We need a benchtop life tester for rotary switches and dials. It goes to test labs at electronics makers, who want to know how many turns a dial survives. We build to order, usually for one customer at a time, about 60 a year, and the next job always has another specimen. The first is a 16-inch pen display, 421 x 237 x 12.6 mm and 1.25 kg. Its two 32 mm dials lie along the left short side, 160 mm apart, each centred 12 mm in from the edge, with their tops 13.5 mm above its underside. Later specimens may weigh 5 kg and have dials up to 70 mm high.

The machine should turn a dial either way at up to 60 turns a minute, through as much as 20 turns, day and night. It presses with about 5 N, changing by less than 1 N per millimetre of wear, and drives dials that need 0.04 N m. Dials can be up to 50 mm across, and going from one size to another shouldn't need new parts. I want 3 N m at the spindle itself, so that customers can add their own drivers for stiff switches. A clumsy set-up that puts 20 N upwards or 8 N sideways on whatever touches the dial mustn't hurt it. Hold the specimen with 150 N, set by hand, and leave 250 mm free behind the spindle. It must read the switch's contact, and a stop button must cut the motor's supply.

It stands in a dry lab on 220 V, 350 W at most, with a standard C14 inlet. Keep it within 550 wide, 850 deep and 750 high without specimen and mains lead, and under 45 kg so that two people can lift it. We have mills, lathes, a saw and an assembly bench. Nearby firms do castings, sheet metal, welding, moulding, grinding, printing, heat treatment and coating, and the usual catalogues supply the rest.

## Design

**1. What the brief really loads**

The dial needs little: 0.04 N m and 5 N. The 3 N m at the spindle sizes the motor. The deck carries 5 kg, which may sit at its edge. The roughest load comes from the operator. I assume 60 N on the rim of a 70 mm handwheel, or 60 x 0.035 = 2.1 N m, wound against a stop.

**2. Turning a dial that offers nothing to grip**

The first dial stands 13.5 - 12.6 = 0.9 mm above its case. A chuck or sleeve has almost nothing to hold and would push any misalignment into the dial's bearing. So a silicone tip presses on the dial's face off centre and carries it round by friction. With a friction of 0.9 at 11 mm radius it passes 0.9 x 5 x 0.011 = 0.05 N m.

The tip sits on a brass plunger in a hardened 8 mm rod. A spring of 0.62 N/mm gives 3.7 N at first touch and 5 N after 2 mm, half a turn of the lift's handwheel. The rod screws into a bar that slides in a groove across the hub's disc, from 0 to 30 mm radius, and one M5 screw locks it.

At 8 N sideways the rod's thread root (6.5 mm) sees 8 x 110 / 27 = 33 MPa. The plunger's neck, slotted for its cross pin, sees 8 x 14.5 / 3.2 = 36 MPa, and its brass yields at 120 or more. If the tip is caught, the motor could push far harder. The plunger's slotted neck is therefore the weak link. I estimate that it folds at under 200 N, before the rod yields; this is to be tested.

**3. Spindle: direct drive**

- 3 N m at 60 turns a minute is 19 W. A small geared motor could do it, but it brings backlash at each reversal and teeth that wear day and night.
- An 86 mm stepper holding 4.5 N m, rated 3 N m running, drives the hub directly. A 57 mm stepper typically holds 2 to 3 N m, which leaves no margin.
- The hub is keyed to the 14 mm shaft. At 3 N m the key carries 3 / 0.007 = 430 N.
- A cap screw in the hub passes an inductive sensor once a turn, so on tests of a full turn or more the controller can stop if the head fails to turn.

**4. One column, because the specimen sticks out**

With its dial under the spindle, the pen display reaches 409 mm to the right. A bridge with the spindle midway between its legs would need over 800 mm, against the 550 allowed. A single 80 x 40 profile column at the rear leaves both sides open, with 300 mm from spindle to column face.

The arm is a 100 x 12 mm aluminium plate. A 20 N push at the tip bends it by 20 x 300³ / (3 x 69,000 x 14,400) = 0.18 mm, and the working 5 N by a quarter of that, which changes the force by 0.03 N.

**5. Raise the specimen, not the motor**

A sliding motor head would drag its cables along and put a joint in the arm. I lift the deck instead, so none of the machine's own cables crosses a moving joint.

- Two 20 mm posts and a central 25 mm ram run in flanged ball bushings. With 50 N at the deck's front edge, 250 mm out, each post sees about 6.3 N m, or 8 MPa.
- A Tr16x4 screw under the ram lifts 4 mm a turn over 70 mm. The deck covers the top of the screw, so mitre gears bring the drive out to a handwheel on the right wall.
- The moving parts and 5 kg weigh about 14 kg, which turn the screw back with 138 x 4 / (2π) = 88 N mm. The thread's friction gives about 90 N mm, too close to rely on. A 70 N wave spring behind the wheel adds about 120.
- At the top, the tie bar under the posts meets the bushings. The assumed 2.1 N m then gives about 1.5 kN in the screw, carried by a thrust bearing. At the bottom, the nut lands on a collar of the screw itself, so that force stays out of the bearings.

**6. One plate holds the geometry**

Bushings and column both bolt to an 8 mm aluminium cover, so spindle and lift are located by one routed part. The 1.5 mm sheet cabinet below only supports it. The lift's bracket hangs on four spacers from a plate that the bushings' screws hold under the cover.

The handwheel's bearing does sit on the cabinet wall, which welding moves. The cross shaft therefore runs there in a spherical bearing and plugs into the gear shaft by a loose hexagon, which allows it to lean 1.2 degrees.

**7. Holding whatever comes next**

The deck is a 400 x 500 x 8 mm plate with pairs of M5 holes 30 mm apart. Two screw jaws with rubber pads bolt on where the specimen needs them. At 150 N an M10 screw needs about 0.3 N m, or 23 N at the rim of its 26 mm knob.

The pen display's middle lies 198.5 mm to the right of the spindle, only 1.5 mm inside the deck's edge. On the deck alone it would rely on the jaws. So a stepped aluminium bar, screwed under the deck and level with its top, carries the display out to 300 mm, and its middle lies about 100 mm inside that. For the second dial the display lies 160 mm further back, clear of the bar, which must first be moved to the same holes in the deck's rear row, 205 mm behind. This is still to be tried with the jaws open.

**8. Power, stop and cables**

A 48 V supply feeds the stepper driver and a 24 V supply feeds controller and touchscreen. Together they deliver at most 48 x 4.4 + 24 x 2.2 = 264 W, about 310 W from the mains at 85% efficiency. The stop button drops a contactor that parts the driver from its supply, and its second contact tells the controller. Two 4 mm sockets take the contact under test.

Motor and sensor cables run down inside the column. The electrics sit on a tray that comes out through the rear hatch once its plugs and two screws are out.

**9. Making 60 a year**

Moulds and casting patterns would not pay at this number, and each order may change a hole.

- Cabinet sheets, hatch, tray and control plate: laser-cut, bent where needed. The cover's holes in the cabinet rim are drilled through a jig after welding, and the cover's 6 mm holes give its M5 screws 0.5 mm of float.
- Cover and deck: routed from 8 mm plate, the bushing seats in one set-up.
- Arm, table, deck support, lift bracket, bearing block and jaws: milled aluminium, anodised.
- Posts and ram: bought hardened shafting, with ends turned and tapped.
- Screw, nut, shafts, hub, rod and plunger: turned, with keyways and flats added.
- Column: sawn profile, with milled ends so that it stands square.
- Bought: motor, sensor, bearings, bushings, gears, handwheel, silicone tip, electrics and fasteners.

**10. Assembly and service**

1. Weld, drill and coat the cabinet; fit feet, inlet, sockets and control plate.
2. Build the lift on the bench, from bracket to cover; add the column and draw its cables through.
3. Lower the cover straight down and screw it on.
4. Push in the cross shaft with its wall boss; fit wheel, table, deck, deck support and rear jaw.
5. Fit the arm with motor, head and sensor, and join the connectors.
6. Slide in the wired tray, plug it in, test earthing and stop, and close the hatch.
7. Lay the specimen against the rear jaw and set the front jaw against it.

**11. Check against the brief**

| Target | Verdict |
|---|---|
| 550 x 850 x 750 mm | met: about 513 x 738 x 659, with deck support, handwheel and screw heads |
| 45 kg | met by estimate: 37 kg; to be weighed |
| 60 turns a minute, 20 turns each way | met: 200 full steps a second, of up to 100,000 pulses from the controller; the head has no end stop |
| 3 N m at the spindle | met by the motor's rating, 3 running and 4.5 holding; to be tested at full speed, and if it falls short a longer motor is needed |
| Day and night running | to be tested; the tip is the wearing part |
| 5 N, under 1 N per mm | met: 0.62 N/mm |
| 0.04 N m at the dial | met by calculation at 11 mm radius: 0.05 at 5 N; not shown near 9 mm, where 0.0405 leaves no margin; missed on smaller dials; friction to be tested, and below 0.73 the first dial needs a larger radius |
| Dials up to 50 mm across | met: the tip's radius sets from 0 to 30 mm |
| 20 N up, 8 N sideways | met by calculation: under 3 MPa where the plunger's head meets the rod's end, and 36 MPa in the plunger's neck; the lift can push harder, see below |
| Dial tops from 13.5 to 70 mm | met: 9.5 to 79.5 at 5 N |
| 5 kg on the deck | met: about 10 MPa in the hardened posts, even with the load at the deck support's end, 300 mm out |
| 150 N clamping by hand | met: 23 N at the knob's rim |
| 250 mm behind the spindle | met: 300 to the column, 262 to its corner brackets |
| 220 V, 350 W, C14 inlet | met: about 310 W |
| Contact reading, stop button | met as wired: sockets to a controller input, button to the contactor; to be tested on every machine. The buyer must say how the pen display's contact is led out |

Trade-offs, the last two of which can't stay as they are. The model doesn't yet have the guard with its switch, or the adjustable lift stop, that they call for:

- The friction tip slips on stiff switches, and on a dial that has seized. Stiff switches need the customer's own driver on the hub, held by its groove and two M5 threads. For dials too small for a 9 mm radius the buyer must answer before release: may we press harder than 5 N, or may they have a driver of their own?
- Safety at the head is missed: it has no guard, and the home screw passes its sensor at 1.5 mm, enough to pinch a finger. The radius is set with the stop button pressed. Before release a clear guard must enclose head and sensor, with a tested switch that drops the contactor when it is opened. The gap it leaves above the specimen, its fixing and the switch's cable have to be worked out: the radius bar can sweep 60 mm out, past the arm's edge at 50, and both holes of the column's gland are taken.
- The upper stop protects the plunger only with low specimens. With dials above about 14.5 mm, a careless operator can bottom it, and the lift then pushes far harder than 20 N. This stays open until the lift has an upper stop that can be set to each specimen's height.

design.py (build123d, millimetres) builds the pieces and their assembly, and ends with product, the parts list, where each made piece names the folder of its shop programs. Part 1 of 4:

FILE: design.py
"""MK-KG-1D rotation life tester for switches and dials.

A stepper on an arm turns a crank finger; a handwheel lifts the deck, on which two screw jaws hold the specimen.
The origin is on the bench under the spindle.
"""

import math

from build123d import *


EDGE = 0.8  # chamfer of the anodised plates
LEAD_IN = 0.5
PITCH = {3: 0.5, 4: 0.7, 5: 0.8, 6: 1.0, 8: 1.25, 10: 1.5}  # ISO 261
CORE = {3: 2.5, 4: 3.3, 5: 4.2, 6: 5.0, 8: 6.8, 10: 8.5}
CLEAR = {3: 3.4, 4: 4.5, 5: 5.5, 6: 6.6, 8: 9.0}  # ISO 273
COUNTERSINK, SUNK = 18.5, 0.29  # for ISO 10642 M8, and how far its head lies under the face
CLINCH_HOLE = {3: 4.2, 4: 5.4, 5: 6.4}
KEYWAY = {3: (1.8, 1.4), 4: (2.5, 1.8), 5: (3.0, 2.3)}  # DIN 6885: depth in the shaft and in the hub

# Cabinet
FOOT_D, FOOT_H, FOOT_STUD = 50, 20, 10
CAB_W, CAB_H, CAB_FRONT, CAB_REAR = 425, 235, -382, 352
LIP_H, SLOPE_RUN = 55, 120
SHEET, BEND_R, FLANGE, SEAM, RELIEF = 1.5, 1.5, 18, 0.3, 1.5
CAB_TOP, CAB_BROW = FOOT_H + CAB_H, CAB_FRONT + SLOPE_RUN
FLOOR, WALL_X = FOOT_H + SHEET, CAB_W / 2
SLOPE = math.degrees(math.atan2(CAB_H - LIP_H, SLOPE_RUN))
FEET = [(x, y) for y in (CAB_FRONT + 38, CAB_REAR - 38) for x in (-162, 162)]
HATCH_W, HATCH_H, HATCH_T, HATCH_LAP = 416, 190, 1.2, 16  # the tray passes through its opening
HATCH_SCREWS = [(x * (HATCH_W - HATCH_LAP) / 2, y * (HATCH_H - HATCH_LAP) / 2) for y in (-1, 1) for x in (-1, 0, 1)]
VENT_L, VENT_W = 60, 4
VENTS = [(75 * (i - 1.5), 14 * (j - 3.5)) for i in range(4) for j in range(8)]
INLET_AT, INLET_CUT, INLET_SCREWS = (275, 90), (27.5, 31.5), (-18, 18)  # IEC 60320 C14 with fuse drawer
SOCKETS, SOCKET_HOLE = [(-15, 233), (15, 233)], 8.2

# Console: x across and y up the slope, from its middle
CONSOLE = Location((0, CAB_FRONT + SLOPE_RUN / 2, (LIP_H + CAB_H) / 2), (SLOPE, 0, 0))
PANEL_W, PANEL_H, PANEL_T = 380, 186, 1.5
PANEL_SCREWS = [(x * (PANEL_W / 2 - 10), y * (PANEL_H / 2 - 10)) for y in (-1, 1) for x in (-1, 1)]
SCREEN_AT, SCREEN_BEZEL, SCREEN_CUT, SCREEN_DEPTH = (-52, -2), (203, 147, 7), (192, 138), 30
GLASS, GLASS_Y = (154, 87), 6
SCREEN_CLAMPS = [Rot(0, 0, turn) * Pos(x, 73, -18) for turn in (0, 180) for x in (-60, 60)]
SCREEN_PORT, SCREEN_POWER = (-55, -45), (-10, -45)
STOP_AT, STOP_HOLE, STOP_STROKE = (112, 48), 22.3, 4  # IEC 60947-5-1
ROCKER_AT, ROCKER_CUT, ROCKER_TILT = (STOP_AT[0], -29), (22, 28), 10
WINDOWS = [(SCREEN_AT, (196, 160)), ((STOP_AT[0], 12), (40, 122))]  # the control plate lifts out with all that it carries
PANEL_EARTH_AT, STUD_FLANGE, STUD_WASHER = (STOP_AT[0], 4), 0.8, (6.4, 12, 1.6)  # the washer bridges the weld stud's flange

# Cover, deck and table
COVER_W, COVER_L, COVER_T = 420, 610, 8
COVER_Y, COVER_TOP = (CAB_BROW + CAB_REAR) / 2, CAB_TOP + COVER_T
COVER_SCREWS = [(x * (COVER_W / 2 - 8), COVER_Y + y * (COVER_L / 2 - 8)) for y in (-1, 0, 1) for x in (-1, 1)]
COVER_CBORE, COVER_WASHER_T = (10, 5.6), 0.6  # serrated washers earth the cover through its anodising
COVER_HOLE = 6  # 0.5 of float on nuts whose holes are jig-drilled after welding
DECK_W, DECK_L, DECK_T, DECK_TOP = 400, 500, 8, 384
GRID, GRID_LANES, GRID_ROWS = 30, (-100, 0, 100), (-105, 0, 100)  # pairs of M5 holes
DECK_HOLES = [(x + a * GRID / 2, b * (50 + GRID * k)) for x in GRID_LANES for a in (-1, 1) for b in (-1, 1) for k in range(7)]
DECK_HOLES += [(b * x, y + a * GRID / 2) for y in GRID_ROWS for a in (-1, 1) for b in (-1, 1) for x in (50, 80, 110, 140, 170, 190)]
DECK_SCREWS, DECK_CBORE = [(x, y) for x in (-35, 35) for y in (-35, 35)], (8, 4.5)
SUPPORT_START, SUPPORT_END, SUPPORT_W, SUPPORT_T = 128, 300, 50, 10  # start and end from the spindle
SUPPORT_Y, SUPPORT_Z = GRID_ROWS[0], DECK_TOP - DECK_T - SUPPORT_T
SUPPORT_SCREWS = [(x, y) for x in (140, 190) for y in (-GRID / 2, GRID / 2)]  # into the deck's own M5 holes
TABLE_W, TABLE_L, TABLE_T = 240, 100, 12
TABLE_Z = DECK_TOP - DECK_T - TABLE_T

# Lift
POST_D, RAM_D, POST_PITCH = 20, 25, 100
POSTS = [(-POST_PITCH, POST_D), (0, RAM_D), (POST_PITCH, POST_D)]
BUSHINGS = {POST_D: (32, 80, 42, 54, 43), RAM_D: (40, 59, 50, 62, 51)}  # LMK20L, LMK25: body, length, square, flange, bolt circle
BUSHING_FLANGE, BUSHING_CBORE, BUSHING_PLAY = 8, 5.1, 0.3
BUSHING_SCREWS = [(x + a * BUSHINGS[d][4] / 8**0.5, b * BUSHINGS[d][4] / 8**0.5) for x, d in POSTS for a in (-1, 1) for b in (-1, 1)]
LIFT_UP, LIFT_DOWN = 4, 66
SEAT, SEAT_PLAY, SEAT_EDGE, SPIGOT_PLAY, END_THREAD = 2, 0.2, 0.3, 0.1, 20  # pilot seats and M8 threads at the ends of posts and spacers
TIE_W, TIE_L, TIE_T = 240, 60, 12
TIE_TOP = COVER_TOP + BUSHING_FLANGE - BUSHINGS[POST_D][1] - LIFT_UP
TR_D, TR_LEAD, TR_DEPTH, TR_ROOT, TR_ANGLE = 16, 4, 2.25, 1.4, 30  # ISO 2904 Tr16x4
NUT_D, NUT_BODY, NUT_FLANGE_D, NUT_FLANGE, NUT_SPIGOT_D, NUT_SPIGOT, NUT_MOUTH = 24, 10, 46, 8, 21, 6, 17
NUT_SCREWS = [(x, y) for x in (-13, 13) for y in (-13, 13)]
POST_L = TABLE_Z - TIE_TOP + 2 * SEAT
RAM_L, RAM_BORE, RAM_HOLLOW = TABLE_Z + SEAT - TIE_TOP - NUT_FLANGE, 17.5, 85
HANGER_W, HANGER_L, HANGER_T = 250, 110, 12
BRACKET_W, BRACKET_L, BRACKET_T, BRACKET_Z, BRACKET_HOLE, BRACKET_CBORE = 130, 110, 18, 30, 17, (15, 8)
SPACER_D, SPACERS = 16, [(x, y) for x in (-50, 50) for y in (-42, 42)]
BRACKET_TOP, HANGER_Z = BRACKET_Z + BRACKET_T, CAB_TOP - HANGER_T
SPACER_L = HANGER_Z - BRACKET_TOP + 2 * SEAT
SHAFT_Z, SHAFT_D = 80, 12
MODULE, TEETH, GEAR_FACE, GEAR_BORE, GEAR_HUB, GEAR_TOE, GEAR_BACK, BACKLASH = 1.5, 20, 6, 10, 24, 12, 30, 0.14  # toe and back from the apex
GEAR_KEY, GEAR_KEY_AT, GEAR_SET_AT = (3, 12), 21.5, 24
B6000, B6001, B51100, B6202 = (10, 15.1, 26, 8), (12, 17.1, 28, 8), (10, 11, 24, 9), (15, 21.4, 35, 11)  # bore, ring, outside, width
B6801 = (12, 14.8, 21, 5)
GE12, GE12_BALL, GE12_OUTER = (12, 14.9, 22, 10), 18, 7  # ISO 12240-1 spherical plain bearing; its sphere, and the width of its outer ring
BEARING_GRIP, END_FLOAT = 0.01, 0.3  # interference in bracket and wall boss, and the lift screw's axial play
THRUST_Z = SHAFT_Z - GEAR_BACK - B51100[3]
SCREW_JOURNAL, SCREW_NECK_D, SCREW_NECK, SCREW_RELIEF_D, SCREW_RELIEF, SCREW_L = SHAFT_Z - GEAR_TOE - BRACKET_Z, 14, 76, 11.4, 90, 178
SCREW_STOP_D, SCREW_STOP = 22, TIE_TOP - NUT_BODY - LIFT_DOWN - BRACKET_Z  # the lower stop: the nut lands on this collar, in line with the thread
SCREW_CHAMFER, SCREW_END_THREAD = 2, 11
BLOCK_X, BLOCK_T, BLOCK_W, BLOCK_GAP, BEARING_SHOULDER = 52, 24, 56, 3, 22
BLOCK_FACE = BLOCK_X - BLOCK_T / 2
BLOCK_H = TIE_TOP - TIE_T - LIFT_DOWN - BLOCK_GAP - BRACKET_TOP  # it stays clear of the lowered tie bar
BLOCK_SCREWS, BLOCK_THREAD, BLOCK_CBORE, BLOCK_DOWELS, DOWEL_D, DOWEL_L = (-20, 20), 15, (11, 6), (-9, 9), 4, 16
RETAINER_W, RETAINER_H, RETAINER_T, RETAINER_SCREWS, RETAINER_THREAD = 54, 34, 2, (-20, 20), 10
COLLAR_D, COLLAR_L = 14.5, BLOCK_FACE - GEAR_BACK  # one sets the gear's mounting distance, one parts the bearings
TAIL_BEARING_X = BLOCK_FACE + B6001[3] + COLLAR_L
DRAW, GEAR_WASHER, GEAR_THREAD = 0.5, (4.3, 12, 2), 10  # a shaft ends short of the hub that its end screw draws home
GEAR_SHAFT_X, CUP_X, CUP_D, CUP_L, CUP_NOSE, CUP_MOUTH, CUP_PILOT = GEAR_TOE + DRAW, TAIL_BEARING_X + B6801[3], 20, 22, 2, 16, (10.3, 18)
GEAR_SHAFT_L = CUP_X + CUP_L - GEAR_SHAFT_X
HEX, HEX_L, HEX_IN, HEX_PLAY = 10, 15, 12, 0.2  # the cross shaft may lean 1.2 degrees and stand 3 further in or out
BOSS_D, BOSS_L, BOSS_HOLE, BOSS_CBORE, WALL_HOLE = 40, 14, 15, (6, 5), 20
BOSS_SEAT, BOSS_RELIEF = (GE12[2] - 2 * BEARING_GRIP, (GE12[3] + GE12_OUTER) / 2), (18, GE12[3] + 0.5)  # N7; the drag spring draws the bearing against its shoulder
BOSS_SCREWS = [(15 * math.cos(math.radians(a)), 15 * math.sin(math.radians(a))) for a in (90, 210, 330)]
WHEEL_D, WHEEL_RIM, WHEEL_DISH, WHEEL_HUB_D, WHEEL_HUB = 70, 11, 20, 24, 18
DRAG_WASHER, DRAG_SPRING = (14.25, 20, 1.5), (14.6, 19, 3)  # the spring is 6.3 long when free: 21 N/mm, 70 N as fitted
BOSS_RECESS = (DRAG_WASHER[1] + 2 * SEAT_PLAY, DRAG_WASHER[2])
WHEEL_X = WALL_X + BOSS_L + DRAG_SPRING[2]
WHEEL_KEY, WHEEL_KEY_AT, END_WASHER = (4, 14), 9, (5.3, 15, 3)
LAND_D, LAND_L, SHANK_D, JOURNAL_L = 14, 6, 11.8, 16  # the land centres the drag spring and stops the wheel
CLIP, CLIP_GROOVE = (9, 18.5, 1.1), 1.15  # DIN 6799
SHAFT_X = CUP_X + CUP_L - HEX_IN
SHAFT_L = WHEEL_X + WHEEL_HUB - DRAW - SHAFT_X

# Column and arm
COLUMN_W, COLUMN_D, COLUMN_H, COLUMN_Y = 80, 40, 300, 320  # 40 series, slot 8
COLUMN_CORES, COLUMN_THREAD = (-20, 20), 24
SLOT = [(5.2, 0), (5.2, 1), (4.1, 1), (4.1, 4), (10, 4), (10, 8.2), (5.7, 12.5)]  # half width, depth
SLOT_PLACES = [Location((x, y * COLUMN_D / 2), 90 + 90 * y) for y in (-1, 1) for x in COLUMN_CORES] + [Location((x * COLUMN_W / 2, 0), 90 * x) for x in (-1, 1)]
COLUMN_FACE = COLUMN_Y - COLUMN_D / 2
GUSSET, GUSSET_W, GUSSET_T, GUSSET_HOLE, GUSSET_SLOT, SLOT_NUT_L = 38, 36, 5, 27, (18, 7), 18
COLUMN_SCREWS = [(x, COLUMN_Y) for x in COLUMN_CORES]
GUSSET_SCREWS = [(x, COLUMN_FACE - GUSSET_HOLE) for x in COLUMN_CORES]
BACKING_W, BACKING_L, BACKING_T, BACKING_Y, BOND_AT = 120, 72, 8, 295, (45, 300)
GLAND_D, GLAND_PITCH, GLAND_THREAD, MOTOR_CABLE, SENSOR_CABLE = 20, 1.5, 6, (6.5, 2.5), (4, -3.5)  # cables: diameter and place in the gland
ARM_W, ARM_L, ARM_T, ARM_Y = 100, 400, 12, 150
ARM_Z = COVER_TOP + COLUMN_H
ARM_TOP = ARM_Z + ARM_T
ARM_BORE, PILOT_RECESS, CABLE_HOLE, CABLE_Y, SENSOR_HOLE, SENSOR_HOLE_Y = 40, (73.1, 2.5), 20, 313, 11, 90  # the holes pass the leads' connectors
DUCT, DUCT_L, DUCT_T, DUCT_Y, DUCT_SCREWS = 25, 250, 1.5, 200, (-75, 75)
MOTOR_LINK, MOTOR_LINK_AT, SENSOR_LINK, SENSOR_LINK_AT = (14.5, 36), (-3.5, 168), (9.6, 28), (6, 238)  # IEC 61076-2 M12 and M8 connectors in the duct
SENSOR, SENSOR_L, SENSOR_Y = 18, 36, 28.5  # its face is 1.5 from the flag screw's head
SENSOR_SCREWS = [(x, SENSOR_Y + 27) for x in (-5.25, 5.25)]

# Motor: NEMA 34
MOTOR, MOTOR_L, MOTOR_FLANGE, MOTOR_FLAT, MOTOR_PILOT, MOTOR_SHAFT_D, MOTOR_SHAFT = 86, 80, 10, 57, 73, 14, 32
MOTOR_SCREWS = [(x * 69.6 / 2, y * 69.6 / 2) for x in (-1, 1) for y in (-1, 1)]
STACK_Z, STACK_L, MOTOR_TIE = 17, 46, (24, -39)
MOTOR_RIB, MOTOR_SEAM, MOTOR_BOSS = (1.5, 3.5), 0.4, (12, 2, 4)  # rib: width and set-back; boss: radius, rim and crown
YOKE_D, ROTOR_D, AIR_GAP, POLE_W, MOTOR_BEARINGS = 76, 50, 0.2, 9, (1, 65)
MOTOR_KEY, MOTOR_KEY_AT, MOTOR_OUTLET = (5, 25), -17.5, (0, 49, 62)

# Head, which has no guard: x along the radius bar, z up from the underside of the disc
HEAD_Z, HEAD_TURN = 514, 12
DISC_D, DISC_T, HUB_D, HUB_H = 60, 18, 30, 54
FLAG_Z, LOCK_R = 40, 20
SLOT_WASHER, SPRING_WASHER = (5.3, 10, 1), (5.1, 8.8, 1.6)  # under the lock screw
BAR_L, BAR_W, BAR_T, BAR_NOSE, BAR_PLAY, BAR_EYE, BAR_EYE_AT = 70, 15, 10, 10, 0.08, 3, 3
RADIUS, RADIUS_MOST = 11, 30
BAR_SLOT = RADIUS_MOST + 5
ROD_D, ROD_THREAD, TIP_D, TIP_L, TIP_NOSE = 8, 20, 12, 16, 5
TIP_BORE, TIP_FLOOR = 8.5, 2  # its skirt slides over the rod
PLUNGER_D, PLUNGER_PLAY, PLUNGER_GUIDE, PLUNGER_HEAD_D, PLUNGER_HEAD, PLUNGER_NOSE = 5, 0.1, 22, 9, 5.5, 3
PLUNGER_OUT, PLUNGER_IN = 2, 5  # its travel from where it works, half a turn of the handwheel past first touch
PLUNGER_L = PLUNGER_HEAD + PLUNGER_IN + PLUNGER_GUIDE
CROSS_PIN_D, CROSS_PIN_AT, PIN_SLOT = 2, 2.5, (9.2, 2.5)
PIN_SLOT_AT = PLUNGER_HEAD + PLUNGER_IN + CROSS_PIN_AT + PLUNGER_OUT + (CROSS_PIN_D - PIN_SLOT[0]) / 2
SPRING_D, SPRING_WIRE, SPRING_COILS, SPRING_FREE, SPRING_L = 4.5, 0.5, 16, 26, 18  # 0.62 N/mm: 3.7 N at first touch, 5 N at work, 8.1 N bottomed
ROD_BORE, SPRING_BORE = (PLUNGER_D, PLUNGER_GUIDE + PLUNGER_IN + 1), (4.75, PLUNGER_GUIDE + SPRING_L)

# Specimen: a pen display with two dials
SPECIMEN_W, SPECIMEN_L, SPECIMEN_T, SPECIMEN_LEFT = 421, 237, 12.6, -12
DIAL_D, DIAL_H, DIAL_PITCH = 32, 13.5, 160
TIP_Z = DECK_TOP + DIAL_H
ROD_Z = TIP_Z + TIP_FLOOR + PLUNGER_HEAD + PLUNGER_IN
ROD_L = HEAD_Z + BAR_T - 0.5 - ROD_Z

# Jaws: y toward the specimen, from the middle of the block
JAW_W, JAW_T, JAW_H, JAW_AXIS, JAW_LIFT, PAD_T, PAD_SQUEEZE = 90, 15, 40, 20, 0.5, 3, 0.2
JAW_X, FRONT_JAW_Y, REAR_JAW_Y = GRID_LANES[2], -230, 80
FRONT_GAP = -(DIAL_PITCH + SPECIMEN_L) / 2 - FRONT_JAW_Y - 1.5 * JAW_T - PAD_T + PAD_SQUEEZE
REAR_GAP = REAR_JAW_Y + (DIAL_PITCH - SPECIMEN_L) / 2 - 1.5 * JAW_T - PAD_T + PAD_SQUEEZE
JAW_BOLTS, JAW_CBORE = (-GRID / 2, GRID / 2), (9.5, 7.5)
PIN_D, PIN_L, PIN_PLAY, PINS = 8, 78, 0.06, (-30, 30)
JAW_SCREW_D, JAW_THREAD = 10, 62
JAW_SOCKET, JAW_JOURNAL_D, JAW_JOURNAL, JAW_GROOVE_D, JAW_GROOVE = 12.5, 7.8, 13, 5.5, (2.3, 7.7)
KNOB_D, KNOB_L, KNOB_SET_AT = 26, 16, 6
KNOB_BORE, KNOB_SPIGOT, KNOB_FLAT, KNOB_FLAT_W = 8, 11, 3.2, 6
JAW_TRAVEL = JAW_THREAD + JAW_JOURNAL - JAW_SOCKET - JAW_T

# Electrics
TRAY_W, TRAY_L, TRAY_T, TRAY_Y = 376, 270, 1.5, 197
STANDOFF_D, STANDOFF_H, STANDOFFS = 7.1, 12, [(x, TRAY_Y + 120) for x in (-182, 182)]  # just inside the hatch
TRAY_STUDS = [(x, TRAY_Y - TRAY_L / 2 + 7) for x in (-172, 172)]  # the tray's front edge slides under their heads
TRAY_STUD_D, TRAY_STUD_NECK, TRAY_STUD_HEAD, TRAY_NOTCH = 5.4, (2.5, 1.7), (4.5, 1), 2.9
TRAY_Z = FOOT_H + STANDOFF_H
TRAY_TOP = TRAY_Z + TRAY_T
MOTOR_SUPPLY, MOTOR_SUPPLY_AT, MOTOR_SUPPLY_HOLES = (115, 215, 30), (116, 220), [(x, y) for x in (-25, 25) for y in (-75, 75)]
LOGIC_SUPPLY, LOGIC_SUPPLY_AT, LOGIC_SUPPLY_HOLES = (82, 99, 30), (13, 278), [(0, -27.5), (0, 27.5)]
SUPPLY_TERMINALS, SUPPLY_ENTRY = {"+": -19, "-": -9.5, "L": 0, "N": 9.5, "PE": 19}, 14
DRIVER, DRIVER_AT, DRIVER_HOLES, DRIVER_FOOT = (151, 52, 97), (-108, 255), [(-70, 0), (70, 0)], 4
DRIVER_PORTS, PLUG_H, PLUG_GRIP = {"signal": (-40, 6), "motor": (15, 4), "power": (40, 2)}, 12, 0.04  # place, ways
RAIL_L, RAIL_W, RAIL_H, RAIL_AT, RAIL_END = 228, 35, 7.5, (-70, 135), 18  # EN 60715
PLUG_RAIL_L, PLUG_RAIL_AT, PLUG_END_STOPS = 138, (-102, 312), (-165, -77, -39)  # the middle stop parts mains from 24 V
RAIL_TOP = TRAY_TOP + RAIL_H
PLC_X, RELAY_X, BREAKER_X, END_STOPS = -140, -28, 15, (-175, 38)
TERMINAL_PITCH, BRIDGE_PIN = 6.2, (3, 1, 10)
TERMINAL_X = [-100 + TERMINAL_PITCH * k for k in range(8)]  # four bridged for +24 V, four for 0 V
PLC, RELAY, BREAKER, TERMINAL = (60, 90, 40, 30), (45, 58, 46, 36), (36, 80, 50, 28), (6, 43, 40, 20)  # width, depth, shoulder, wire entry
PLC_WAYS, PLC_PORT, RELAY_WAYS, BREAKER_WAYS = (-21, -14, -7, 0, 7, 14, 21), (15, 0, 49), (-17, -8.5, 0, 8.5, 17), (-9, 9)
TRAY_PORTS = {"console": (-138.5, 8), "sensor": (-107, 3), "test": (-90, 2), "mains": (-58, 5)}  # place, ways; mains takes every second way
PORT_L, PORT_H, PORT_ROW = 40, 22, 9  # the plug's row lies toward the hatch, the wires' row toward the front
ROCKER_TABS, ROCKER_DEPTH, ROCKER_PLUG_H, INLET_DEPTH = (10, 14), 18, 22, 20
INLET_PINS, INLET_WIRED = {"L": (-7, 3), "N": (7, 3), "PE": (0, 8)}, 25  # and how far behind the wall the wires reach them
BOOT, BOOT_AT, BOOT_NECK, BOOT_NECK_AT = (31, 35, 24), 8.5, (10, 12), -8  # over the back of the inlet
FLOOR_DUCTS = [(-178, -110), (178, -110)]
LOOP_D, LOOP_H, ANCHOR_HOLE, RUN_X, RUN_PITCH = 12.4, 8.5, 4.8, 200, 6.2  # cable ties, and the runs beside the tray
FLOOR_TIES = [(x, y - DUCT_L / 2 - 10) for x, y in FLOOR_DUCTS] + [(side * RUN_X, y) for side in (-1, 1) for y in (85, 140, 195)]
TRAY_TIES = [(50.5, 175, 0), (50.5, 105, 0), (85, 84, 90)]  # x, y, turn
WALL_TIES, WALL_TIE_Z = (90, 280), 218
EARTH_STUDS, HATCH_EARTH_AT = [(115, 35), (150, 35)], (170, -60)  # the second stud takes only the incoming earth
LUG_REACH, LUG_H, LUG_T, LOCK_WASHER_T = 11, 12, 0.8, 0.5

STAND = (Align.CENTER, Align.CENTER, Align.MIN)
HANG = (Align.CENTER, Align.CENTER, Align.MAX)
UP, DOWN, LEFT, RIGHT, FRONT, REAR = (0, 0, 1), (0, 0, -1), (-1, 0, 0), (1, 0, 0), (0, -1, 0), (0, 1, 0)


# ---- Features that many pieces share


def at(x=0, y=0, z=0, way=UP):
    """A place whose z axis points that way."""
    return Location(Plane((x, y, z), x_dir=(0, way[0], 0) if way[0] else (1, 0, 0), z_dir=way))


def level(points, z, way=UP):
    return [at(x, y, z, way) for x, y in points]


def shifted(points, by):
    return [(x + by[0], y + by[1]) for x, y in points]


def mirrored(half):
    return [*half, *((-x, y) for x, y in reversed(half))]


def rail_holes(length, place=(0, 0)):
    return shifted([(side * (length / 2 - RAIL_END), 0) for side in (-1, 1)], place)


def outline(points, plane=Plane.XZ):
    with BuildSketch(plane) as sketch:
        with BuildLine():
            Polyline(*points, close=True)
        make_face()
    return sketch.sketch


def folded(points, plane):
    """Section of a bent sheet whose outside runs through the points, turning left at each."""
    corners = [Vector(p) for p in points]
    normals = [(b - a).normalized().rotate(Axis.Z, 90) for a, b in zip(corners, corners[1:])]
    inside = [p + (m + n) * (SHEET / (1 + m.dot(n))) for p, m, n in zip(corners, normals[:1] + normals, normals + normals[-1:])]
    with BuildSketch(plane) as sketch:
        with BuildLine():
            FilletPolyline(*corners, radius=BEND_R + SHEET)
            Line(corners[-1], inside[-1])
            FilletPolyline(*reversed(inside), radius=BEND_R)
            Line(inside[0], corners[0])
        make_face()
    return sketch.sketch


def bore(d, depth, lead_in=0):
    Cylinder(d / 2, depth, align=HANG, mode=Mode.SUBTRACT)
    if lead_in:
        Cone(d / 2, d / 2 + lead_in, lead_in, align=HANG, mode=Mode.SUBTRACT)


def tapped(d, depth):
    """A blind thread; the tap drill goes three pitches further."""
    bore(d, depth)
    bore(CORE[d], depth + 3 * PITCH[d])


def pocket(width, length, depth):
    Box(width, length, depth, align=HANG, mode=Mode.SUBTRACT)


def chamfered_plate(part, width, length, height, y=0):
    """A plate with its top edges and corners chamfered."""
    x, half = width / 2, length / 2
    corners = mirrored([(x - EDGE, y - half), (x, y - half + EDGE), (x, y + half - EDGE), (x - EDGE, y + half)])
    extrude(outline(corners, Plane.XY), height, dir=UP)
    chamfer(part.edges().group_by(Axis.Z)[-1], EDGE)


def round_bar(part, d, length, edge=LEAD_IN):
    Cylinder(d / 2, length, align=STAND)
    chamfer(part.edges().filter_by(GeomType.CIRCLE), edge)


def key_seat(d, key, z):
    """A closed keyway on the +x side of a shaft along z."""
    with BuildSketch(Plane((d / 2 - KEYWAY[key[0]][0], 0, z), x_dir=UP, z_dir=RIGHT)) as seat:
        SlotOverall(key[1], key[0])
    extrude(seat.sketch, key[0], mode=Mode.SUBTRACT)


def keyed_bore(d, key, start, end, turn=0):
    with BuildSketch(Plane.XY.offset(start).rotated((0, 0, turn))) as hole:
        Circle(d / 2)
        Rectangle(d / 2 + KEYWAY[key[0]][1], key[0], align=(Align.MIN, Align.CENTER))
    extrude(hole.sketch, end - start, mode=Mode.SUBTRACT)


def trapezoid_thread(root, crest, start, turns):
    """Cuts the right-hand groove of the lift thread; its middle crosses +x at the height start."""
    mouth = TR_ROOT / 2 + abs(crest - root) * math.tan(math.radians(TR_ANGLE / 2))
    section = outline([(root, -TR_ROOT / 2), (crest, -mouth), (crest, mouth), (root, TR_ROOT / 2)])
    groove = sweep(section, Edge.make_helix(TR_LEAD, TR_LEAD, root), is_frenet=True, mode=Mode.PRIVATE)
    for k in range(turns):
        add(Pos(0, 0, start + k * TR_LEAD) * groove, mode=Mode.SUBTRACT)


# ---- Cabinet


def side_wall():
    """Outline (y, z) of a side wall up to its flange; console front and rear wall butt against it."""
    knee, brow = (SHEET * math.tan(math.radians(a / 2)) for a in (90 - SLOPE, SLOPE))
    top, notch = CAB_H - SHEET, CAB_H - 2 * SHEET - BEND_R
    first, last = CAB_BROW + FLANGE + SEAM, CAB_REAR - FLANGE - SEAM
    along, rise = math.cos(math.radians(SLOPE)), math.sin(math.radians(SLOPE))
    front = [(CAB_FRONT + SHEET, LIP_H - knee - 1), (CAB_FRONT + SHEET + along, LIP_H - knee + rise), (CAB_BROW + brow - along, top - rise), (CAB_BROW + brow + 1, top)]
    front += [(first - RELIEF, top), (first - RELIEF, notch), (first, notch)]
    rear = [(last, notch), (last + RELIEF, notch), (last + RELIEF, top), (CAB_REAR - SHEET - BEND_R, top), (CAB_REAR - SHEET, top - BEND_R)]
    return front, rear


def right_wall_openings(plane):
    with BuildSketch(plane) as sketch:
        with Locations((0, SHAFT_Z)):
            Circle(WALL_HOLE / 2)
            with Locations(*BOSS_SCREWS):
                Circle(CLINCH_HOLE[3] / 2)
        with Locations(*SOCKETS):
            Circle(SOCKET_HOLE / 2)
        with Locations(INLET_AT):
            Rectangle(*INLET_CUT)
            with Locations(*[(x, 0) for x in INLET_SCREWS]):
                Circle(CLEAR[3] / 2)
    return sketch.sketch


def floor_openings():
    with BuildSketch() as sketch:
        with Locations(*FEET):
            Circle(CLEAR[8] / 2)
        with Locations(*STANDOFFS):
            Circle(STANDOFF_D / 2)
        with Locations(*TRAY_STUDS):
            Circle(TRAY_STUD_D / 2)
        with Locations(*FLOOR_TIES):
            Circle(ANCHOR_HOLE / 2)
        with Locations(*[(x, y + s) for x, y in FLOOR_DUCTS for s in DUCT_SCREWS]):
            Circle(CLINCH_HOLE[4] / 2)
        with Locations(*EARTH_STUDS):
            Circle(2)
    return sketch.sketch


def console_openings(plane):
    with BuildSketch(plane) as sketch:
        for place, size in WINDOWS:
            with Locations(place):
                RectangleRounded(*size, 4)
        with Locations(*PANEL_SCREWS):
            Circle(CLINCH_HOLE[5] / 2)
    return sketch.sketch


def hatch_openings(plane):
    with BuildSketch(plane) as sketch:
        RectangleRounded(HATCH_W - 2 * HATCH_LAP, HATCH_H - 2 * HATCH_LAP, 6)
        with Locations(*HATCH_SCREWS):
            Circle(CLINCH_HOLE[4] / 2)
    return sketch.sketch


def make_tub():
    """Floor and side walls in one sheet, with flanges for the cover."""
    front, rear = side_wall()
    (first, notch), (last, _) = front[-1], rear[0]
    with BuildPart() as part:
        extrude(folded([(-WALL_X, CAB_H), (-WALL_X, 0), (WALL_X, 0), (WALL_X, CAB_H)], Plane.XZ), -CAB_FRONT, both=True)
        extrude(outline([(front[0][0], -1), *front, *rear, (rear[-1][0], -1)], Plane.YZ), CAB_W, both=True, mode=Mode.INTERSECT)
        for side in (1, -1):
            flange = [(side * WALL_X, notch), (side * WALL_X, CAB_H), (side * (WALL_X - FLANGE), CAB_H)]
            extrude(folded(flange[::side], Plane.XZ.offset(-first)), last - first, dir=REAR)
        extrude(floor_openings(), SHEET, mode=Mode.SUBTRACT)
        extrude(right_wall_openings(Plane(at(WALL_X, 0, -FOOT_H, RIGHT))), -SHEET, mode=Mode.SUBTRACT)
        with Locations(*level(COVER_SCREWS[2:4], CAB_H)):
            bore(CLINCH_HOLE[5], SHEET)
    return part.part


def make_console_front():
    with BuildPart() as part:
        extrude(folded([(CAB_BROW + FLANGE, CAB_H), (CAB_BROW, CAB_H), (CAB_FRONT, LIP_H), (CAB_FRONT, 0)], Plane.YZ), WALL_X, both=True)
        fillet(part.edges().filter_by(Axis.Y).group_by(Axis.Z)[0], BEND_R + SHEET)
        extrude(console_openings(Plane(CONSOLE)), -SHEET, mode=Mode.SUBTRACT)
        with Locations(*level(COVER_SCREWS[:2], CAB_H)):
            bore(CLINCH_HOLE[5], SHEET)
    return part.part


def make_rear_wall():
    with BuildPart() as part:
        extrude(folded([(CAB_REAR, 0), (CAB_REAR, CAB_H), (CAB_REAR - FLANGE, CAB_H)], Plane.YZ), WALL_X, both=True)
        fillet(part.edges().filter_by(Axis.Y).group_by(Axis.Z)[0], BEND_R + SHEET)
        extrude(hatch_openings(Plane(at(0, CAB_REAR, CAB_H / 2, REAR))), -SHEET, mode=Mode.SUBTRACT)
        with Locations(*level(COVER_SCREWS[4:], CAB_H)):
            bore(CLINCH_HOLE[5], SHEET)
    return part.part


def make_rear_hatch():
    with BuildPart() as part:
        with BuildSketch():
            RectangleRounded(HATCH_W, HATCH_H, 5)
            with Locations(*VENTS):
                SlotOverall(VENT_L, VENT_W, mode=Mode.SUBTRACT)
            with Locations(*HATCH_SCREWS):
                Circle(CLEAR[4] / 2, mode=Mode.SUBTRACT)
            with Locations(HATCH_EARTH_AT):
                Circle(2, mode=Mode.SUBTRACT)
        extrude(amount=HATCH_T)
    return part.part


def make_control_plate():
    with BuildPart() as part:
        with BuildSketch():
            RectangleRounded(PANEL_W, PANEL_H, 1)
            with Locations(SCREEN_AT):
                Rectangle(*SCREEN_CUT, mode=Mode.SUBTRACT)
            with Locations(STOP_AT):
                Circle(STOP_HOLE / 2, mode=Mode.SUBTRACT)
            with Locations(ROCKER_AT):
                Rectangle(*ROCKER_CUT, mode=Mode.SUBTRACT)
            with Locations(*PANEL_SCREWS):
                Circle(CLEAR[5] / 2, mode=Mode.SUBTRACT)
        extrude(amount=PANEL_T)
    return part.part


def make_tray():
    with BuildPart() as part:
        with BuildSketch():
            with Locations((0, TRAY_Y)):
                RectangleRounded(TRAY_W, TRAY_L, 5)
            with Locations(*STANDOFFS, *shifted(MOTOR_SUPPLY_HOLES, MOTOR_SUPPLY_AT)):
                Circle(CLEAR[4] / 2, mode=Mode.SUBTRACT)
            with Locations(*shifted(LOGIC_SUPPLY_HOLES, LOGIC_SUPPLY_AT)):
                Circle(CLEAR[3] / 2, mode=Mode.SUBTRACT)
            with Locations(*shifted(DRIVER_HOLES, DRIVER_AT), *rail_holes(RAIL_L, RAIL_AT), *rail_holes(PLUG_RAIL_L, PLUG_RAIL_AT)):
                Circle(CLINCH_HOLE[4] / 2, mode=Mode.SUBTRACT)
            with Locations(*[place[:2] for place in TRAY_TIES]):
                Circle(ANCHOR_HOLE / 2, mode=Mode.SUBTRACT)
        extrude(amount=TRAY_T)
        notch = mirrored([(TRAY_NOTCH / 2 + 5, -8), (TRAY_NOTCH / 2, -3), (TRAY_NOTCH / 2, 2)])
        for place in TRAY_STUDS:
            extrude(outline(shifted(notch, place), Plane.XY), TRAY_T, dir=UP, mode=Mode.SUBTRACT)
    return part.part


def make_top_cover():
    with BuildPart() as part:
        chamfered_plate(part, COVER_W, COVER_L, COVER_T, COVER_Y)
        with Locations(*level(BUSHING_SCREWS, COVER_T)):
            bore(CLEAR[5], COVER_T)
        with Locations(*level(COVER_SCREWS, COVER_T)):
            bore(COVER_HOLE, COVER_T)
            bore(*COVER_CBORE, LEAD_IN)
        for x, d in POSTS:
            with Locations((x, 0, COVER_T)):
                bore(BUSHINGS[d][0] + BUSHING_PLAY, COVER_T, LEAD_IN)
        with Locations(*level(COLUMN_SCREWS, COVER_T)):
            bore(CLEAR[8], COVER_T)
        with Locations(*level(GUSSET_SCREWS, COVER_T)):
            bore(CLEAR[6], COVER_T)
        with Locations((0, CABLE_Y, COVER_T)):
            bore(CABLE_HOLE, COVER_T, LEAD_IN)
    return part.part


# ---- Lift


def make_deck():
    with BuildPart() as part:
        chamfered_plate(part, DECK_W, DECK_L, DECK_T)
        with Locations(*level(DECK_HOLES, DECK_T)):
            bore(5, DECK_T)
        with Locations(*level(DECK_SCREWS, DECK_T)):
            bore(CLEAR[4], DECK_T)
            bore(*DECK_CBORE, LEAD_IN)
    return part.part


def make_deck_support():
    """Hangs under the deck and carries a wide specimen past its edge, level with its top."""
    with BuildPart() as part:
        with Locations(((SUPPORT_START + SUPPORT_END) / 2, 0)):
            Box(SUPPORT_END - SUPPORT_START, SUPPORT_W, SUPPORT_T + DECK_T, align=STAND)
        fillet(part.edges().filter_by(Axis.Z).group_by(Axis.X)[-1], 5)
        chamfer(part.edges().group_by(Axis.Z)[-1], EDGE)
        with Locations((0, 0, SUPPORT_T + DECK_T)):
            pocket(DECK_W + 1, DECK_L, DECK_T)  # room for the deck
        with Locations(*level(SUPPORT_SCREWS, SUPPORT_T)):
            bore(CLEAR[5], SUPPORT_T)
    return part.part


def make_table_plate():
    with BuildPart() as part:
        Box(TABLE_W, TABLE_L, TABLE_T, align=STAND)
        for x, d in POSTS:
            with Locations((x, 0, TABLE_T)):
                bore(CLEAR[8], TABLE_T, (COUNTERSINK - CLEAR[8]) / 2)
            with Locations(at(x, way=DOWN)):
                bore(d + SEAT_PLAY, SEAT, SEAT_EDGE)
        with Locations(*level(DECK_SCREWS, TABLE_T)):
            bore(4, TABLE_T)
    return part.part


def make_guide_post():
    with BuildPart() as part:
        round_bar(part, POST_D, POST_L)
        with Locations(at(z=POST_L), at(way=DOWN)):
            tapped(8, END_THREAD)
    return part.part


def make_ram():
    """The centre post: it stands on the nut, and the lift screw rises into it."""
    with BuildPart() as part:
        round_bar(part, RAM_D, RAM_L)
        with Locations(at(z=RAM_L)):
            tapped(8, END_THREAD)
        with Locations(at(way=DOWN)):
            bore(RAM_BORE, RAM_HOLLOW)
            bore(NUT_SPIGOT_D, NUT_SPIGOT + 1)
    return part.part


def make_tie_bar():
    with BuildPart() as part:
        Box(TIE_W, TIE_L, TIE_T, align=HANG)
        bore(NUT_D + SEAT_PLAY, TIE_T, LEAD_IN)
        with Locations(*NUT_SCREWS):
            bore(4, TIE_T)
        with Locations((-POST_PITCH, 0), (POST_PITCH, 0)):
            bore(POST_D + SEAT_PLAY, SEAT, SEAT_EDGE)
            bore(CLEAR[8], TIE_T)
    return part.part


def make_lift_nut():
    core, body, flange, spigot, top = (TR_D - TR_LEAD) / 2, NUT_D / 2, NUT_FLANGE_D / 2, (NUT_SPIGOT_D - SPIGOT_PLAY) / 2, NUT_FLANGE + NUT_SPIGOT
    with BuildPart() as part:
        revolve(outline([(core, -NUT_BODY), (body - LEAD_IN, -NUT_BODY), (body, LEAD_IN - NUT_BODY), (body, 0), (flange, 0), (flange, NUT_FLANGE),
                         (spigot, NUT_FLANGE), (spigot, top - LEAD_IN), (spigot - LEAD_IN, top), (core, top)]), Axis.Z)
        facing_crest = (BRACKET_Z + SCREW_L + TR_LEAD / 2 - TIE_TOP) % TR_LEAD
        trapezoid_thread(core + TR_DEPTH, core - 0.3, facing_crest - 4 * TR_LEAD, 8)
        with Locations(at(z=top), at(z=-NUT_BODY, way=DOWN)):
            Cone(1, NUT_MOUTH / 2, NUT_MOUTH / 2 - 1, align=HANG, mode=Mode.SUBTRACT)
        with Locations(*level(NUT_SCREWS, NUT_FLANGE)):
            bore(CLEAR[4], NUT_FLANGE)
    return part.part


def make_lift_screw():
    journal, neck, collar, relief, crest = GEAR_BORE / 2, SCREW_NECK_D / 2, SCREW_STOP_D / 2, SCREW_RELIEF_D / 2, TR_D / 2
    with BuildPart() as part:
        revolve(outline([(0, SCREW_STOP), (relief, SCREW_STOP), (relief, SCREW_RELIEF), (crest, SCREW_RELIEF), (crest, SCREW_L - SCREW_CHAMFER),
                         (crest - SCREW_CHAMFER, SCREW_L), (0, SCREW_L)]), Axis.Z)
        trapezoid_thread(crest - TR_DEPTH, crest + 0.3, SCREW_RELIEF - TR_LEAD, (SCREW_L - SCREW_RELIEF) // TR_LEAD + 2)
        revolve(outline([(0, 0), (journal - LEAD_IN, 0), (journal, LEAD_IN), (journal, SCREW_JOURNAL), (neck, SCREW_JOURNAL), (neck, SCREW_NECK),
                         (collar - LEAD_IN, SCREW_NECK), (collar, SCREW_NECK + LEAD_IN), (collar, SCREW_STOP - LEAD_IN), (collar - LEAD_IN, SCREW_STOP), (0, SCREW_STOP)]), Axis.Z)
        key_seat(GEAR_BORE, GEAR_KEY, SHAFT_Z - GEAR_KEY_AT - BRACKET_Z)
        with Locations(at(way=DOWN)):
            tapped(5, SCREW_END_THREAD)
    return part.part


def make_hanger_plate():
    """Under the cover: it takes the bushings' screws and carries the lift bracket."""
    with BuildPart() as part:
        Box(HANGER_W, HANGER_L, HANGER_T, align=STAND)
        for x, d in POSTS:
            with Locations((x, 0, HANGER_T)):
                bore(BUSHINGS[d][0] + BUSHING_PLAY, HANGER_T, LEAD_IN)
        with Locations(*level(BUSHING_SCREWS, HANGER_T)):
            bore(5, HANGER_T)
        with Locations(*level(SPACERS, HANGER_T)):
            bore(CLEAR[8], HANGER_T, (COUNTERSINK - CLEAR[8]) / 2)
        with Locations(*level(SPACERS, 0, DOWN)):
            bore(SPACER_D + SEAT_PLAY, SEAT, SEAT_EDGE)
    return part.part


def make_spacer():
    with BuildPart() as part:
        round_bar(part, SPACER_D, SPACER_L)
        with Locations(at(z=SPACER_L), at(way=DOWN)):
            tapped(8, END_THREAD)
    return part.part


def make_lift_bracket():
    with BuildPart() as part:
        Box(BRACKET_W, BRACKET_L, BRACKET_T, align=STAND)
        with Locations(at(way=DOWN)):
            bore(B6000[2] - BEARING_GRIP, B6000[3] + END_FLOAT, LEAD_IN)
            bore(BRACKET_HOLE, BRACKET_T)
        with Locations(at(z=BRACKET_T)):
            bore(B51100[2] + 2 * SEAT_PLAY, BRACKET_TOP - THRUST_Z, LEAD_IN)
        with Locations(*level(SPACERS, BRACKET_T)):
            bore(SPACER_D + SEAT_PLAY, SEAT, SEAT_EDGE)
        with Locations(*level(SPACERS, 0, DOWN)):
            bore(CLEAR[8], BRACKET_T)
            bore(*BRACKET_CBORE)
        with Locations(*[at(BLOCK_X, y, way=DOWN) for y in BLOCK_SCREWS]):
            bore(CLEAR[6], BRACKET_T)
            bore(*BLOCK_CBORE)
        with Locations(*[at(BLOCK_X, y, BRACKET_T) for y in BLOCK_DOWELS]):
            bore(DOWEL_D, DOWEL_L / 2)
    return part.part


def make_bearing_block():
    """Lies with its bearing seat up; y is the height above the cross shaft."""
    foot = BRACKET_TOP - SHAFT_Z
    with BuildPart() as part:
        with Locations((0, foot + BLOCK_H / 2)):
            Box(BLOCK_W, BLOCK_H, BLOCK_T, align=HANG)
        bore(*B6001[2:], LEAD_IN)
        with Locations(at(z=-BLOCK_T, way=DOWN)):
            bore(B6801[2], BLOCK_T, LEAD_IN)  # H7: the tail bearing floats, and the 6001 locates the shaft
        with Locations(*[(x, 0) for x in RETAINER_SCREWS]):
            tapped(4, RETAINER_THREAD)
        with Locations(*[at(x, foot, -BLOCK_T / 2, FRONT) for x in BLOCK_SCREWS]):
            tapped(6, BLOCK_THREAD)
        with Locations(*[at(x, foot, -BLOCK_T / 2, FRONT) for x in BLOCK_DOWELS]):
            bore(DOWEL_D, DOWEL_L / 2 + 1)
    return part.part


def make_bearing_retainer():
    with BuildPart() as part:
        with BuildSketch():
            RectangleRounded(RETAINER_W, RETAINER_H, 5)
            Circle(BEARING_SHOULDER / 2, mode=Mode.SUBTRACT)
            with Locations(*[(x, 0) for x in RETAINER_SCREWS]):
                Circle(CLEAR[4] / 2, mode=Mode.SUBTRACT)
        extrude(amount=RETAINER_T)
    return part.part


def make_gear_shaft():
    """Its end screw draws gear, collars and bearings against the cup, whose hexagon takes the cross shaft."""
    seat, r, nose, cup = GEAR_BORE / 2, SHAFT_D / 2, COLLAR_D / 2, CUP_D / 2
    step, shoulder = GEAR_BACK - GEAR_TOE, CUP_X - GEAR_SHAFT_X
    with BuildPart() as part:
        revolve(outline([(0, 0), (seat - LEAD_IN, 0), (seat, LEAD_IN), (seat, step), (r - LEAD_IN, step), (r, step + LEAD_IN), (r, shoulder), (nose, shoulder),
                         (nose, shoulder + CUP_NOSE), (cup, shoulder + CUP_NOSE), (cup, GEAR_SHAFT_L - LEAD_IN), (cup - LEAD_IN, GEAR_SHAFT_L), (0, GEAR_SHAFT_L)]), Axis.Z)
        hex_socket(HEX + HEX_PLAY, GEAR_SHAFT_L, HEX_L)
        with Locations(at(z=GEAR_SHAFT_L)):
            bore(*CUP_PILOT, (CUP_MOUTH - CUP_PILOT[0]) / 2)
        with Locations(at(way=DOWN)):
            tapped(4, GEAR_THREAD)
        key_seat(GEAR_BORE, GEAR_KEY, GEAR_KEY_AT - GEAR_SHAFT_X)
    return part.part


def make_cross_shaft():
    """From its tip: hexagon, shank, the journal with its clip's groove, the land, and the wheel's seat."""
    shank_r, r, land, tip = SHANK_D / 2, SHAFT_D / 2, LAND_D / 2, HEX / 2 - LEAD_IN
    wheel = WHEEL_X - SHAFT_X
    journal = wheel - LAND_L - JOURNAL_L
    with BuildPart() as part:
        revolve(outline([(0, 0), (tip, 0), (shank_r, shank_r - tip), (shank_r, journal - LEAD_IN), (r, journal), (r, wheel - LAND_L), (land, wheel - LAND_L),
                         (land, wheel), (r, wheel), (r, SHAFT_L - LEAD_IN), (r - LEAD_IN, SHAFT_L), (0, SHAFT_L)]), Axis.Z)
        with BuildSketch():
            Circle(land)
            RegularPolygon(HEX / 2, 6, major_radius=False, mode=Mode.SUBTRACT)
        extrude(amount=HEX_L, mode=Mode.SUBTRACT)
        with Locations(at(z=WALL_X - SHAFT_X, way=DOWN)):
            add(make_ring(CLIP[0], LAND_D, CLIP_GROOVE), mode=Mode.SUBTRACT)
        with Locations(at(z=SHAFT_L)):
            tapped(5, SCREW_END_THREAD)
        key_seat(SHAFT_D, WHEEL_KEY, wheel + WHEEL_KEY_AT)
    return part.part


def make_shaft_collar():
    """A distance ring that bears on the bearings' inner rings only."""
    with BuildPart() as part:
        Cylinder(COLLAR_D / 2, COLLAR_L, align=STAND)
        Hole(SHAFT_D / 2)
    return part.part


def make_wall_boss():
    with BuildPart() as part:
        Cylinder(BOSS_D / 2, BOSS_L, align=STAND)
        chamfer(part.edges().sort_by(Axis.Z)[-1], EDGE)
        with Locations(at(way=DOWN)):
            bore(*BOSS_SEAT, LEAD_IN)
            bore(*BOSS_RELIEF)
            bore(BOSS_HOLE, BOSS_L)
        with Locations(at(z=BOSS_L)):
            bore(*BOSS_RECESS)
        with Locations(*level(BOSS_SCREWS, BOSS_L)):
            bore(CLEAR[3], BOSS_L)
            bore(*BOSS_CBORE)
    return part.part


# ---- Column, arm and head


def column_section():
    with BuildSketch() as sketch:
        RectangleRounded(COLUMN_W, COLUMN_D, 2)
        slot = outline(mirrored(SLOT), Plane.XY)
        with Locations(*SLOT_PLACES):
            add(slot, mode=Mode.SUBTRACT)
        add(outline(mirrored([(8, -18), (8, -10.2), (12.5, -5.7), (12.5, 5.7), (8, 10.2), (8, 18)]), Plane.XY), mode=Mode.SUBTRACT)  # cable way
        with GridLocations(COLUMN_W - 10, COLUMN_D - 10, 2, 2):
            Rectangle(6, 6, mode=Mode.SUBTRACT)
        with Locations(*[(x, 0) for x in COLUMN_CORES]):
            Circle(CORE[8] / 2, mode=Mode.SUBTRACT)
    return sketch.sketch


def make_column():
    with BuildPart() as part:
        extrude(column_section(), COLUMN_H, dir=UP)
        for x in COLUMN_CORES:
            with Locations(at(x, z=COLUMN_H), at(x, way=DOWN)):
                bore(8, COLUMN_THREAD)
    return part.part


def strip_section():
    """A cap that lies in the slot's rebate, on two barbed legs."""
    return mirrored([(5, 0), (5, 1), (4.1, 1), (4.1, 4), (4.7, 4), (4.7, 4.6), (3.9, 6), (3.1, 6), (3.1, 1)])


def make_slot_strip(length=COLUMN_H - 1):
    with BuildPart() as part:
        extrude(outline(strip_section(), Plane.XY), length / 2, both=True)
    return part.part


def make_front_strip():
    """Lies between the slot nuts of the corner brackets."""
    return make_slot_strip(COLUMN_H - 2 * GUSSET_HOLE - SLOT_NUT_L - 1)


def make_backing_plate():
    with BuildPart() as part:
        with BuildSketch():
            with Locations((0, BACKING_Y)):
                RectangleRounded(BACKING_W, BACKING_L, 5)
            for d, places in ((CLEAR[8], COLUMN_SCREWS), (GLAND_D, [(0, CABLE_Y)]), (6, GUSSET_SCREWS), (4, [BOND_AT])):
                with Locations(*places):
                    Circle(d / 2, mode=Mode.SUBTRACT)
        extrude(amount=BACKING_T)
    return part.part


def make_arm():
    with BuildPart() as part:
        chamfered_plate(part, ARM_W, ARM_L, ARM_T, ARM_Y)
        with Locations(at(z=ARM_T)):
            bore(*PILOT_RECESS, LEAD_IN)
            bore(ARM_BORE, ARM_T)
        for d, places in ((5, MOTOR_SCREWS), (3, SENSOR_SCREWS), (4, [(0, DUCT_Y + y) for y in DUCT_SCREWS]), (6, GUSSET_SCREWS),
                          (CLEAR[8], COLUMN_SCREWS), (SENSOR_HOLE, [(0, SENSOR_HOLE_Y)])):
            with Locations(*level(places, ARM_T)):
                bore(d, ARM_T)
        with Locations((0, CABLE_Y, ARM_T)):
            bore(CABLE_HOLE, ARM_T, LEAD_IN)
    return part.part


def make_hub():
    disc, hub = DISC_D / 2, HUB_D / 2
    with BuildPart() as part:
        revolve(outline([(0, 0), (disc - LEAD_IN, 0), (disc, LEAD_IN), (disc, DISC_T - LEAD_IN), (disc - LEAD_IN, DISC_T), (hub, DISC_T),
                         (hub, HUB_H - LEAD_IN), (hub - LEAD_IN, HUB_H), (0, HUB_H)]), Axis.Z)
        with Locations(at(z=HUB_H)):
            bore(MOTOR_SHAFT_D, HUB_H, LEAD_IN)
        keyed_bore(MOTOR_SHAFT_D, MOTOR_KEY, 0, HUB_H, 90)
        with Locations(at(way=DOWN)):
            pocket(2 * DISC_D, BAR_W, BAR_T)
        with Locations((-LOCK_R, 0, DISC_T), (LOCK_R, 0, DISC_T)):
            bore(5, DISC_T)
        with Locations(at(-hub, 0, FLAG_Z, LEFT)):
            bore(4, hub)
        with Locations(at(0, hub, FLAG_Z, REAR)):  # set screw on the key
            bore(4, hub)
    return part.part


def make_radius_bar():
    """The rod is at the origin; the ends of the slot limit the radius."""
    with BuildPart() as part:
        with BuildSketch():
            with Locations((BAR_NOSE - BAR_L / 2, 0)):
                Rectangle(BAR_L, BAR_W - BAR_PLAY)
            with Locations((-LOCK_R - RADIUS_MOST / 2, 0)):
                SlotOverall(BAR_SLOT, CLEAR[5], mode=Mode.SUBTRACT)
            Circle(ROD_D / 2, mode=Mode.SUBTRACT)
        extrude(amount=BAR_T)
        with Locations(at(BAR_NOSE - BAR_L + BAR_EYE_AT, -BAR_W / 2, BAR_T / 2, FRONT)):
            bore(BAR_EYE, BAR_W)
    return part.part


def make_rod():
    """Hardened; its lower end guides the plunger and holds the spring."""
    with BuildPart() as part:
        round_bar(part, ROD_D, ROD_L, EDGE)
        with Locations(at(way=DOWN)):
            bore(*ROD_BORE, SEAT_EDGE)
            bore(*SPRING_BORE)
        with Locations(at(ROD_D / 2, 0, CROSS_PIN_AT, RIGHT)):  # under the tip's skirt
            bore(CROSS_PIN_D, ROD_D)
    return part.part

def make_plunger():
    """The finger's weak link: if the tip is caught, the slotted neck folds at under 200 N, when the rod's thread has 800 MPa of its 1250."""
    with BuildPart() as part:
        Cylinder(PLUNGER_HEAD_D / 2, PLUNGER_HEAD, align=STAND)
        fillet(part.edges().sort_by(Axis.Z)[0], PLUNGER_NOSE)
        with Locations(at(z=PLUNGER_L)):
            Cylinder((PLUNGER_D - PLUNGER_PLAY) / 2, PLUNGER_L - PLUNGER_HEAD, align=HANG)
        chamfer(part.edges().sort_by(Axis.Z)[-1], SEAT_EDGE)
        with BuildSketch(Plane((0, 0, PIN_SLOT_AT), x_dir=UP, z_dir=RIGHT)):
            SlotOverall(*PIN_SLOT)
        extrude(amount=PLUNGER_D, both=True, mode=Mode.SUBTRACT)
    return part.part


def make_plunger_spring():
    with BuildPart() as part:
        Cylinder(SPRING_D / 2, SPRING_L, align=STAND)
        Hole(SPRING_D / 2 - SPRING_WIRE)
    return part.part


def make_tip():
    """A silicone cap, stretched over the plunger's head. With a friction of 0.9 it turns a dial of up to 0.05 N m at 5 N, and slides on one that has seized."""
    with BuildPart() as part:
        Cylinder(TIP_D / 2, TIP_L, align=STAND)
        with Locations(at(z=TIP_L)):
            bore(TIP_BORE, TIP_L - TIP_FLOOR)
        fillet(part.edges().filter_by(GeomType.CIRCLE).sort_by(Axis.Z)[1], PLUNGER_NOSE)
        fillet(part.edges().sort_by(Axis.Z)[0], TIP_NOSE)
    return part.part


# ---- Jaws


def make_jaw_block():
    with BuildPart() as part:
        chamfered_plate(part, JAW_W, JAW_T, JAW_H)
        with Locations(*[(x, 0, JAW_H) for x in JAW_BOLTS]):
            bore(CLEAR[5], JAW_H)
            bore(*JAW_CBORE, LEAD_IN)
        with Locations(at(0, -JAW_T / 2, JAW_AXIS, FRONT)):
            bore(JAW_SCREW_D, JAW_T)
            with Locations(*[(x, 0) for x in PINS]):
                bore(PIN_D, JAW_T)
    return part.part


def make_jaw_plate():
    height, axis = JAW_H - JAW_LIFT, JAW_AXIS - JAW_LIFT
    with BuildPart() as part:
        chamfered_plate(part, JAW_W, JAW_T, height)
        with Locations(at(0, -JAW_T / 2, axis, FRONT)):
            bore(PIN_D, JAW_SOCKET)
            with Locations(*[(x, 0) for x in PINS]):
                bore(PIN_D, JAW_T)
        with Locations(*[(x, 0, height) for x in (0, *PINS)]):
            bore(5, height - axis)
    return part.part


def make_jaw_pad():
    with BuildPart() as part:
        with BuildSketch():
            RectangleRounded(JAW_W - EDGE, JAW_H - JAW_LIFT - EDGE, 0.5)
        extrude(amount=PAD_T)
    return part.part


def make_guide_pin():
    with BuildPart() as part:
        round_bar(part, PIN_D - PIN_PLAY, PIN_L, EDGE)
    return part.part


def make_jaw_screw():
    """From its tip: a grooved journal that pushes and pulls the plate, the thread, and the knob's spigot."""
    journal, groove, r, end = JAW_JOURNAL_D / 2, JAW_GROOVE_D / 2, JAW_SCREW_D / 2, JAW_JOURNAL + JAW_THREAD
    spigot, top = (KNOB_BORE - SPIGOT_PLAY) / 2, end + KNOB_SPIGOT
    with BuildPart() as part:
        revolve(outline([(0, 0), (journal - LEAD_IN, 0), (journal, LEAD_IN), (journal, JAW_GROOVE[0]), (groove, JAW_GROOVE[0]), (groove, JAW_GROOVE[1]),
                         (journal, JAW_GROOVE[1]), (journal, JAW_JOURNAL), (r, JAW_JOURNAL + r - journal), (r, end - r + spigot), (spigot, end),
                         (spigot, top - LEAD_IN), (spigot - LEAD_IN, top), (0, top)]), Axis.Z)
        with Locations(at(r, 0, end + KNOB_SET_AT, RIGHT)):
            pocket(JAW_SCREW_D, KNOB_FLAT_W, r - KNOB_FLAT)
    return part.part


def make_knob():
    """Its rim is knurled."""
    with BuildPart() as part:
        round_bar(part, KNOB_D, KNOB_L)
        with Locations(at(way=DOWN)):
            bore(KNOB_BORE, KNOB_SPIGOT)
        with Locations(at(KNOB_D / 2, 0, KNOB_SET_AT, RIGHT)):
            bore(4, KNOB_D / 2)
    return part.part


# ---- Bought: the stepper motor


def motor_section(z):
    """The square frame, with its corners cleared in two steps for the flange screws."""
    with BuildSketch(Plane.XY.offset(z)) as sketch:
        Rectangle(MOTOR, MOTOR_FLAT)
        Rectangle(MOTOR_FLAT, MOTOR)
        with PolarLocations(0, 2, angular_range=180):
            Rectangle(MOTOR - 2 * MOTOR_RIB[1], MOTOR_FLAT + 2 * MOTOR_RIB[0])
        fillet(sketch.vertices().sort_by_distance((0, 0, 0))[:4], 5)
        fillet(sketch.vertices().sort_by_distance((0, 0, 0))[-16:], 1.2)
        with PolarLocations(0, 4), Locations(MOTOR_TIE):
            Circle(2, mode=Mode.SUBTRACT)
    return sketch.sketch


def make_motor_front_cap():
    with BuildPart() as part:
        with BuildSketch():
            RectangleRounded(MOTOR, MOTOR, 3)
            with Locations(*MOTOR_SCREWS):
                Circle(CLEAR[5] / 2, mode=Mode.SUBTRACT)
        extrude(amount=MOTOR_FLANGE)
        extrude(motor_section(MOTOR_FLANGE), STACK_Z - MOTOR_FLANGE)
        Cylinder(MOTOR_PILOT / 2, 2, align=HANG)
        r, seat, yoke = MOTOR_SHAFT_D / 2 + 1, B6202[2] / 2, YOKE_D / 2
        revolve(outline([(0, -2), (r, -2), (r, 0), (14, 0), (14, MOTOR_BEARINGS[0]), (seat, MOTOR_BEARINGS[0]), (seat, 13), (22, 13), (22, 8), (yoke, 8),
                         (yoke, STACK_Z), (0, STACK_Z)]), Axis.Z, mode=Mode.SUBTRACT)
        with PolarLocations(0, 4), Locations(at(*MOTOR_TIE, 0, DOWN)):
            bore(4, MOTOR_FLANGE)
            bore(11, 5)
    return part.part
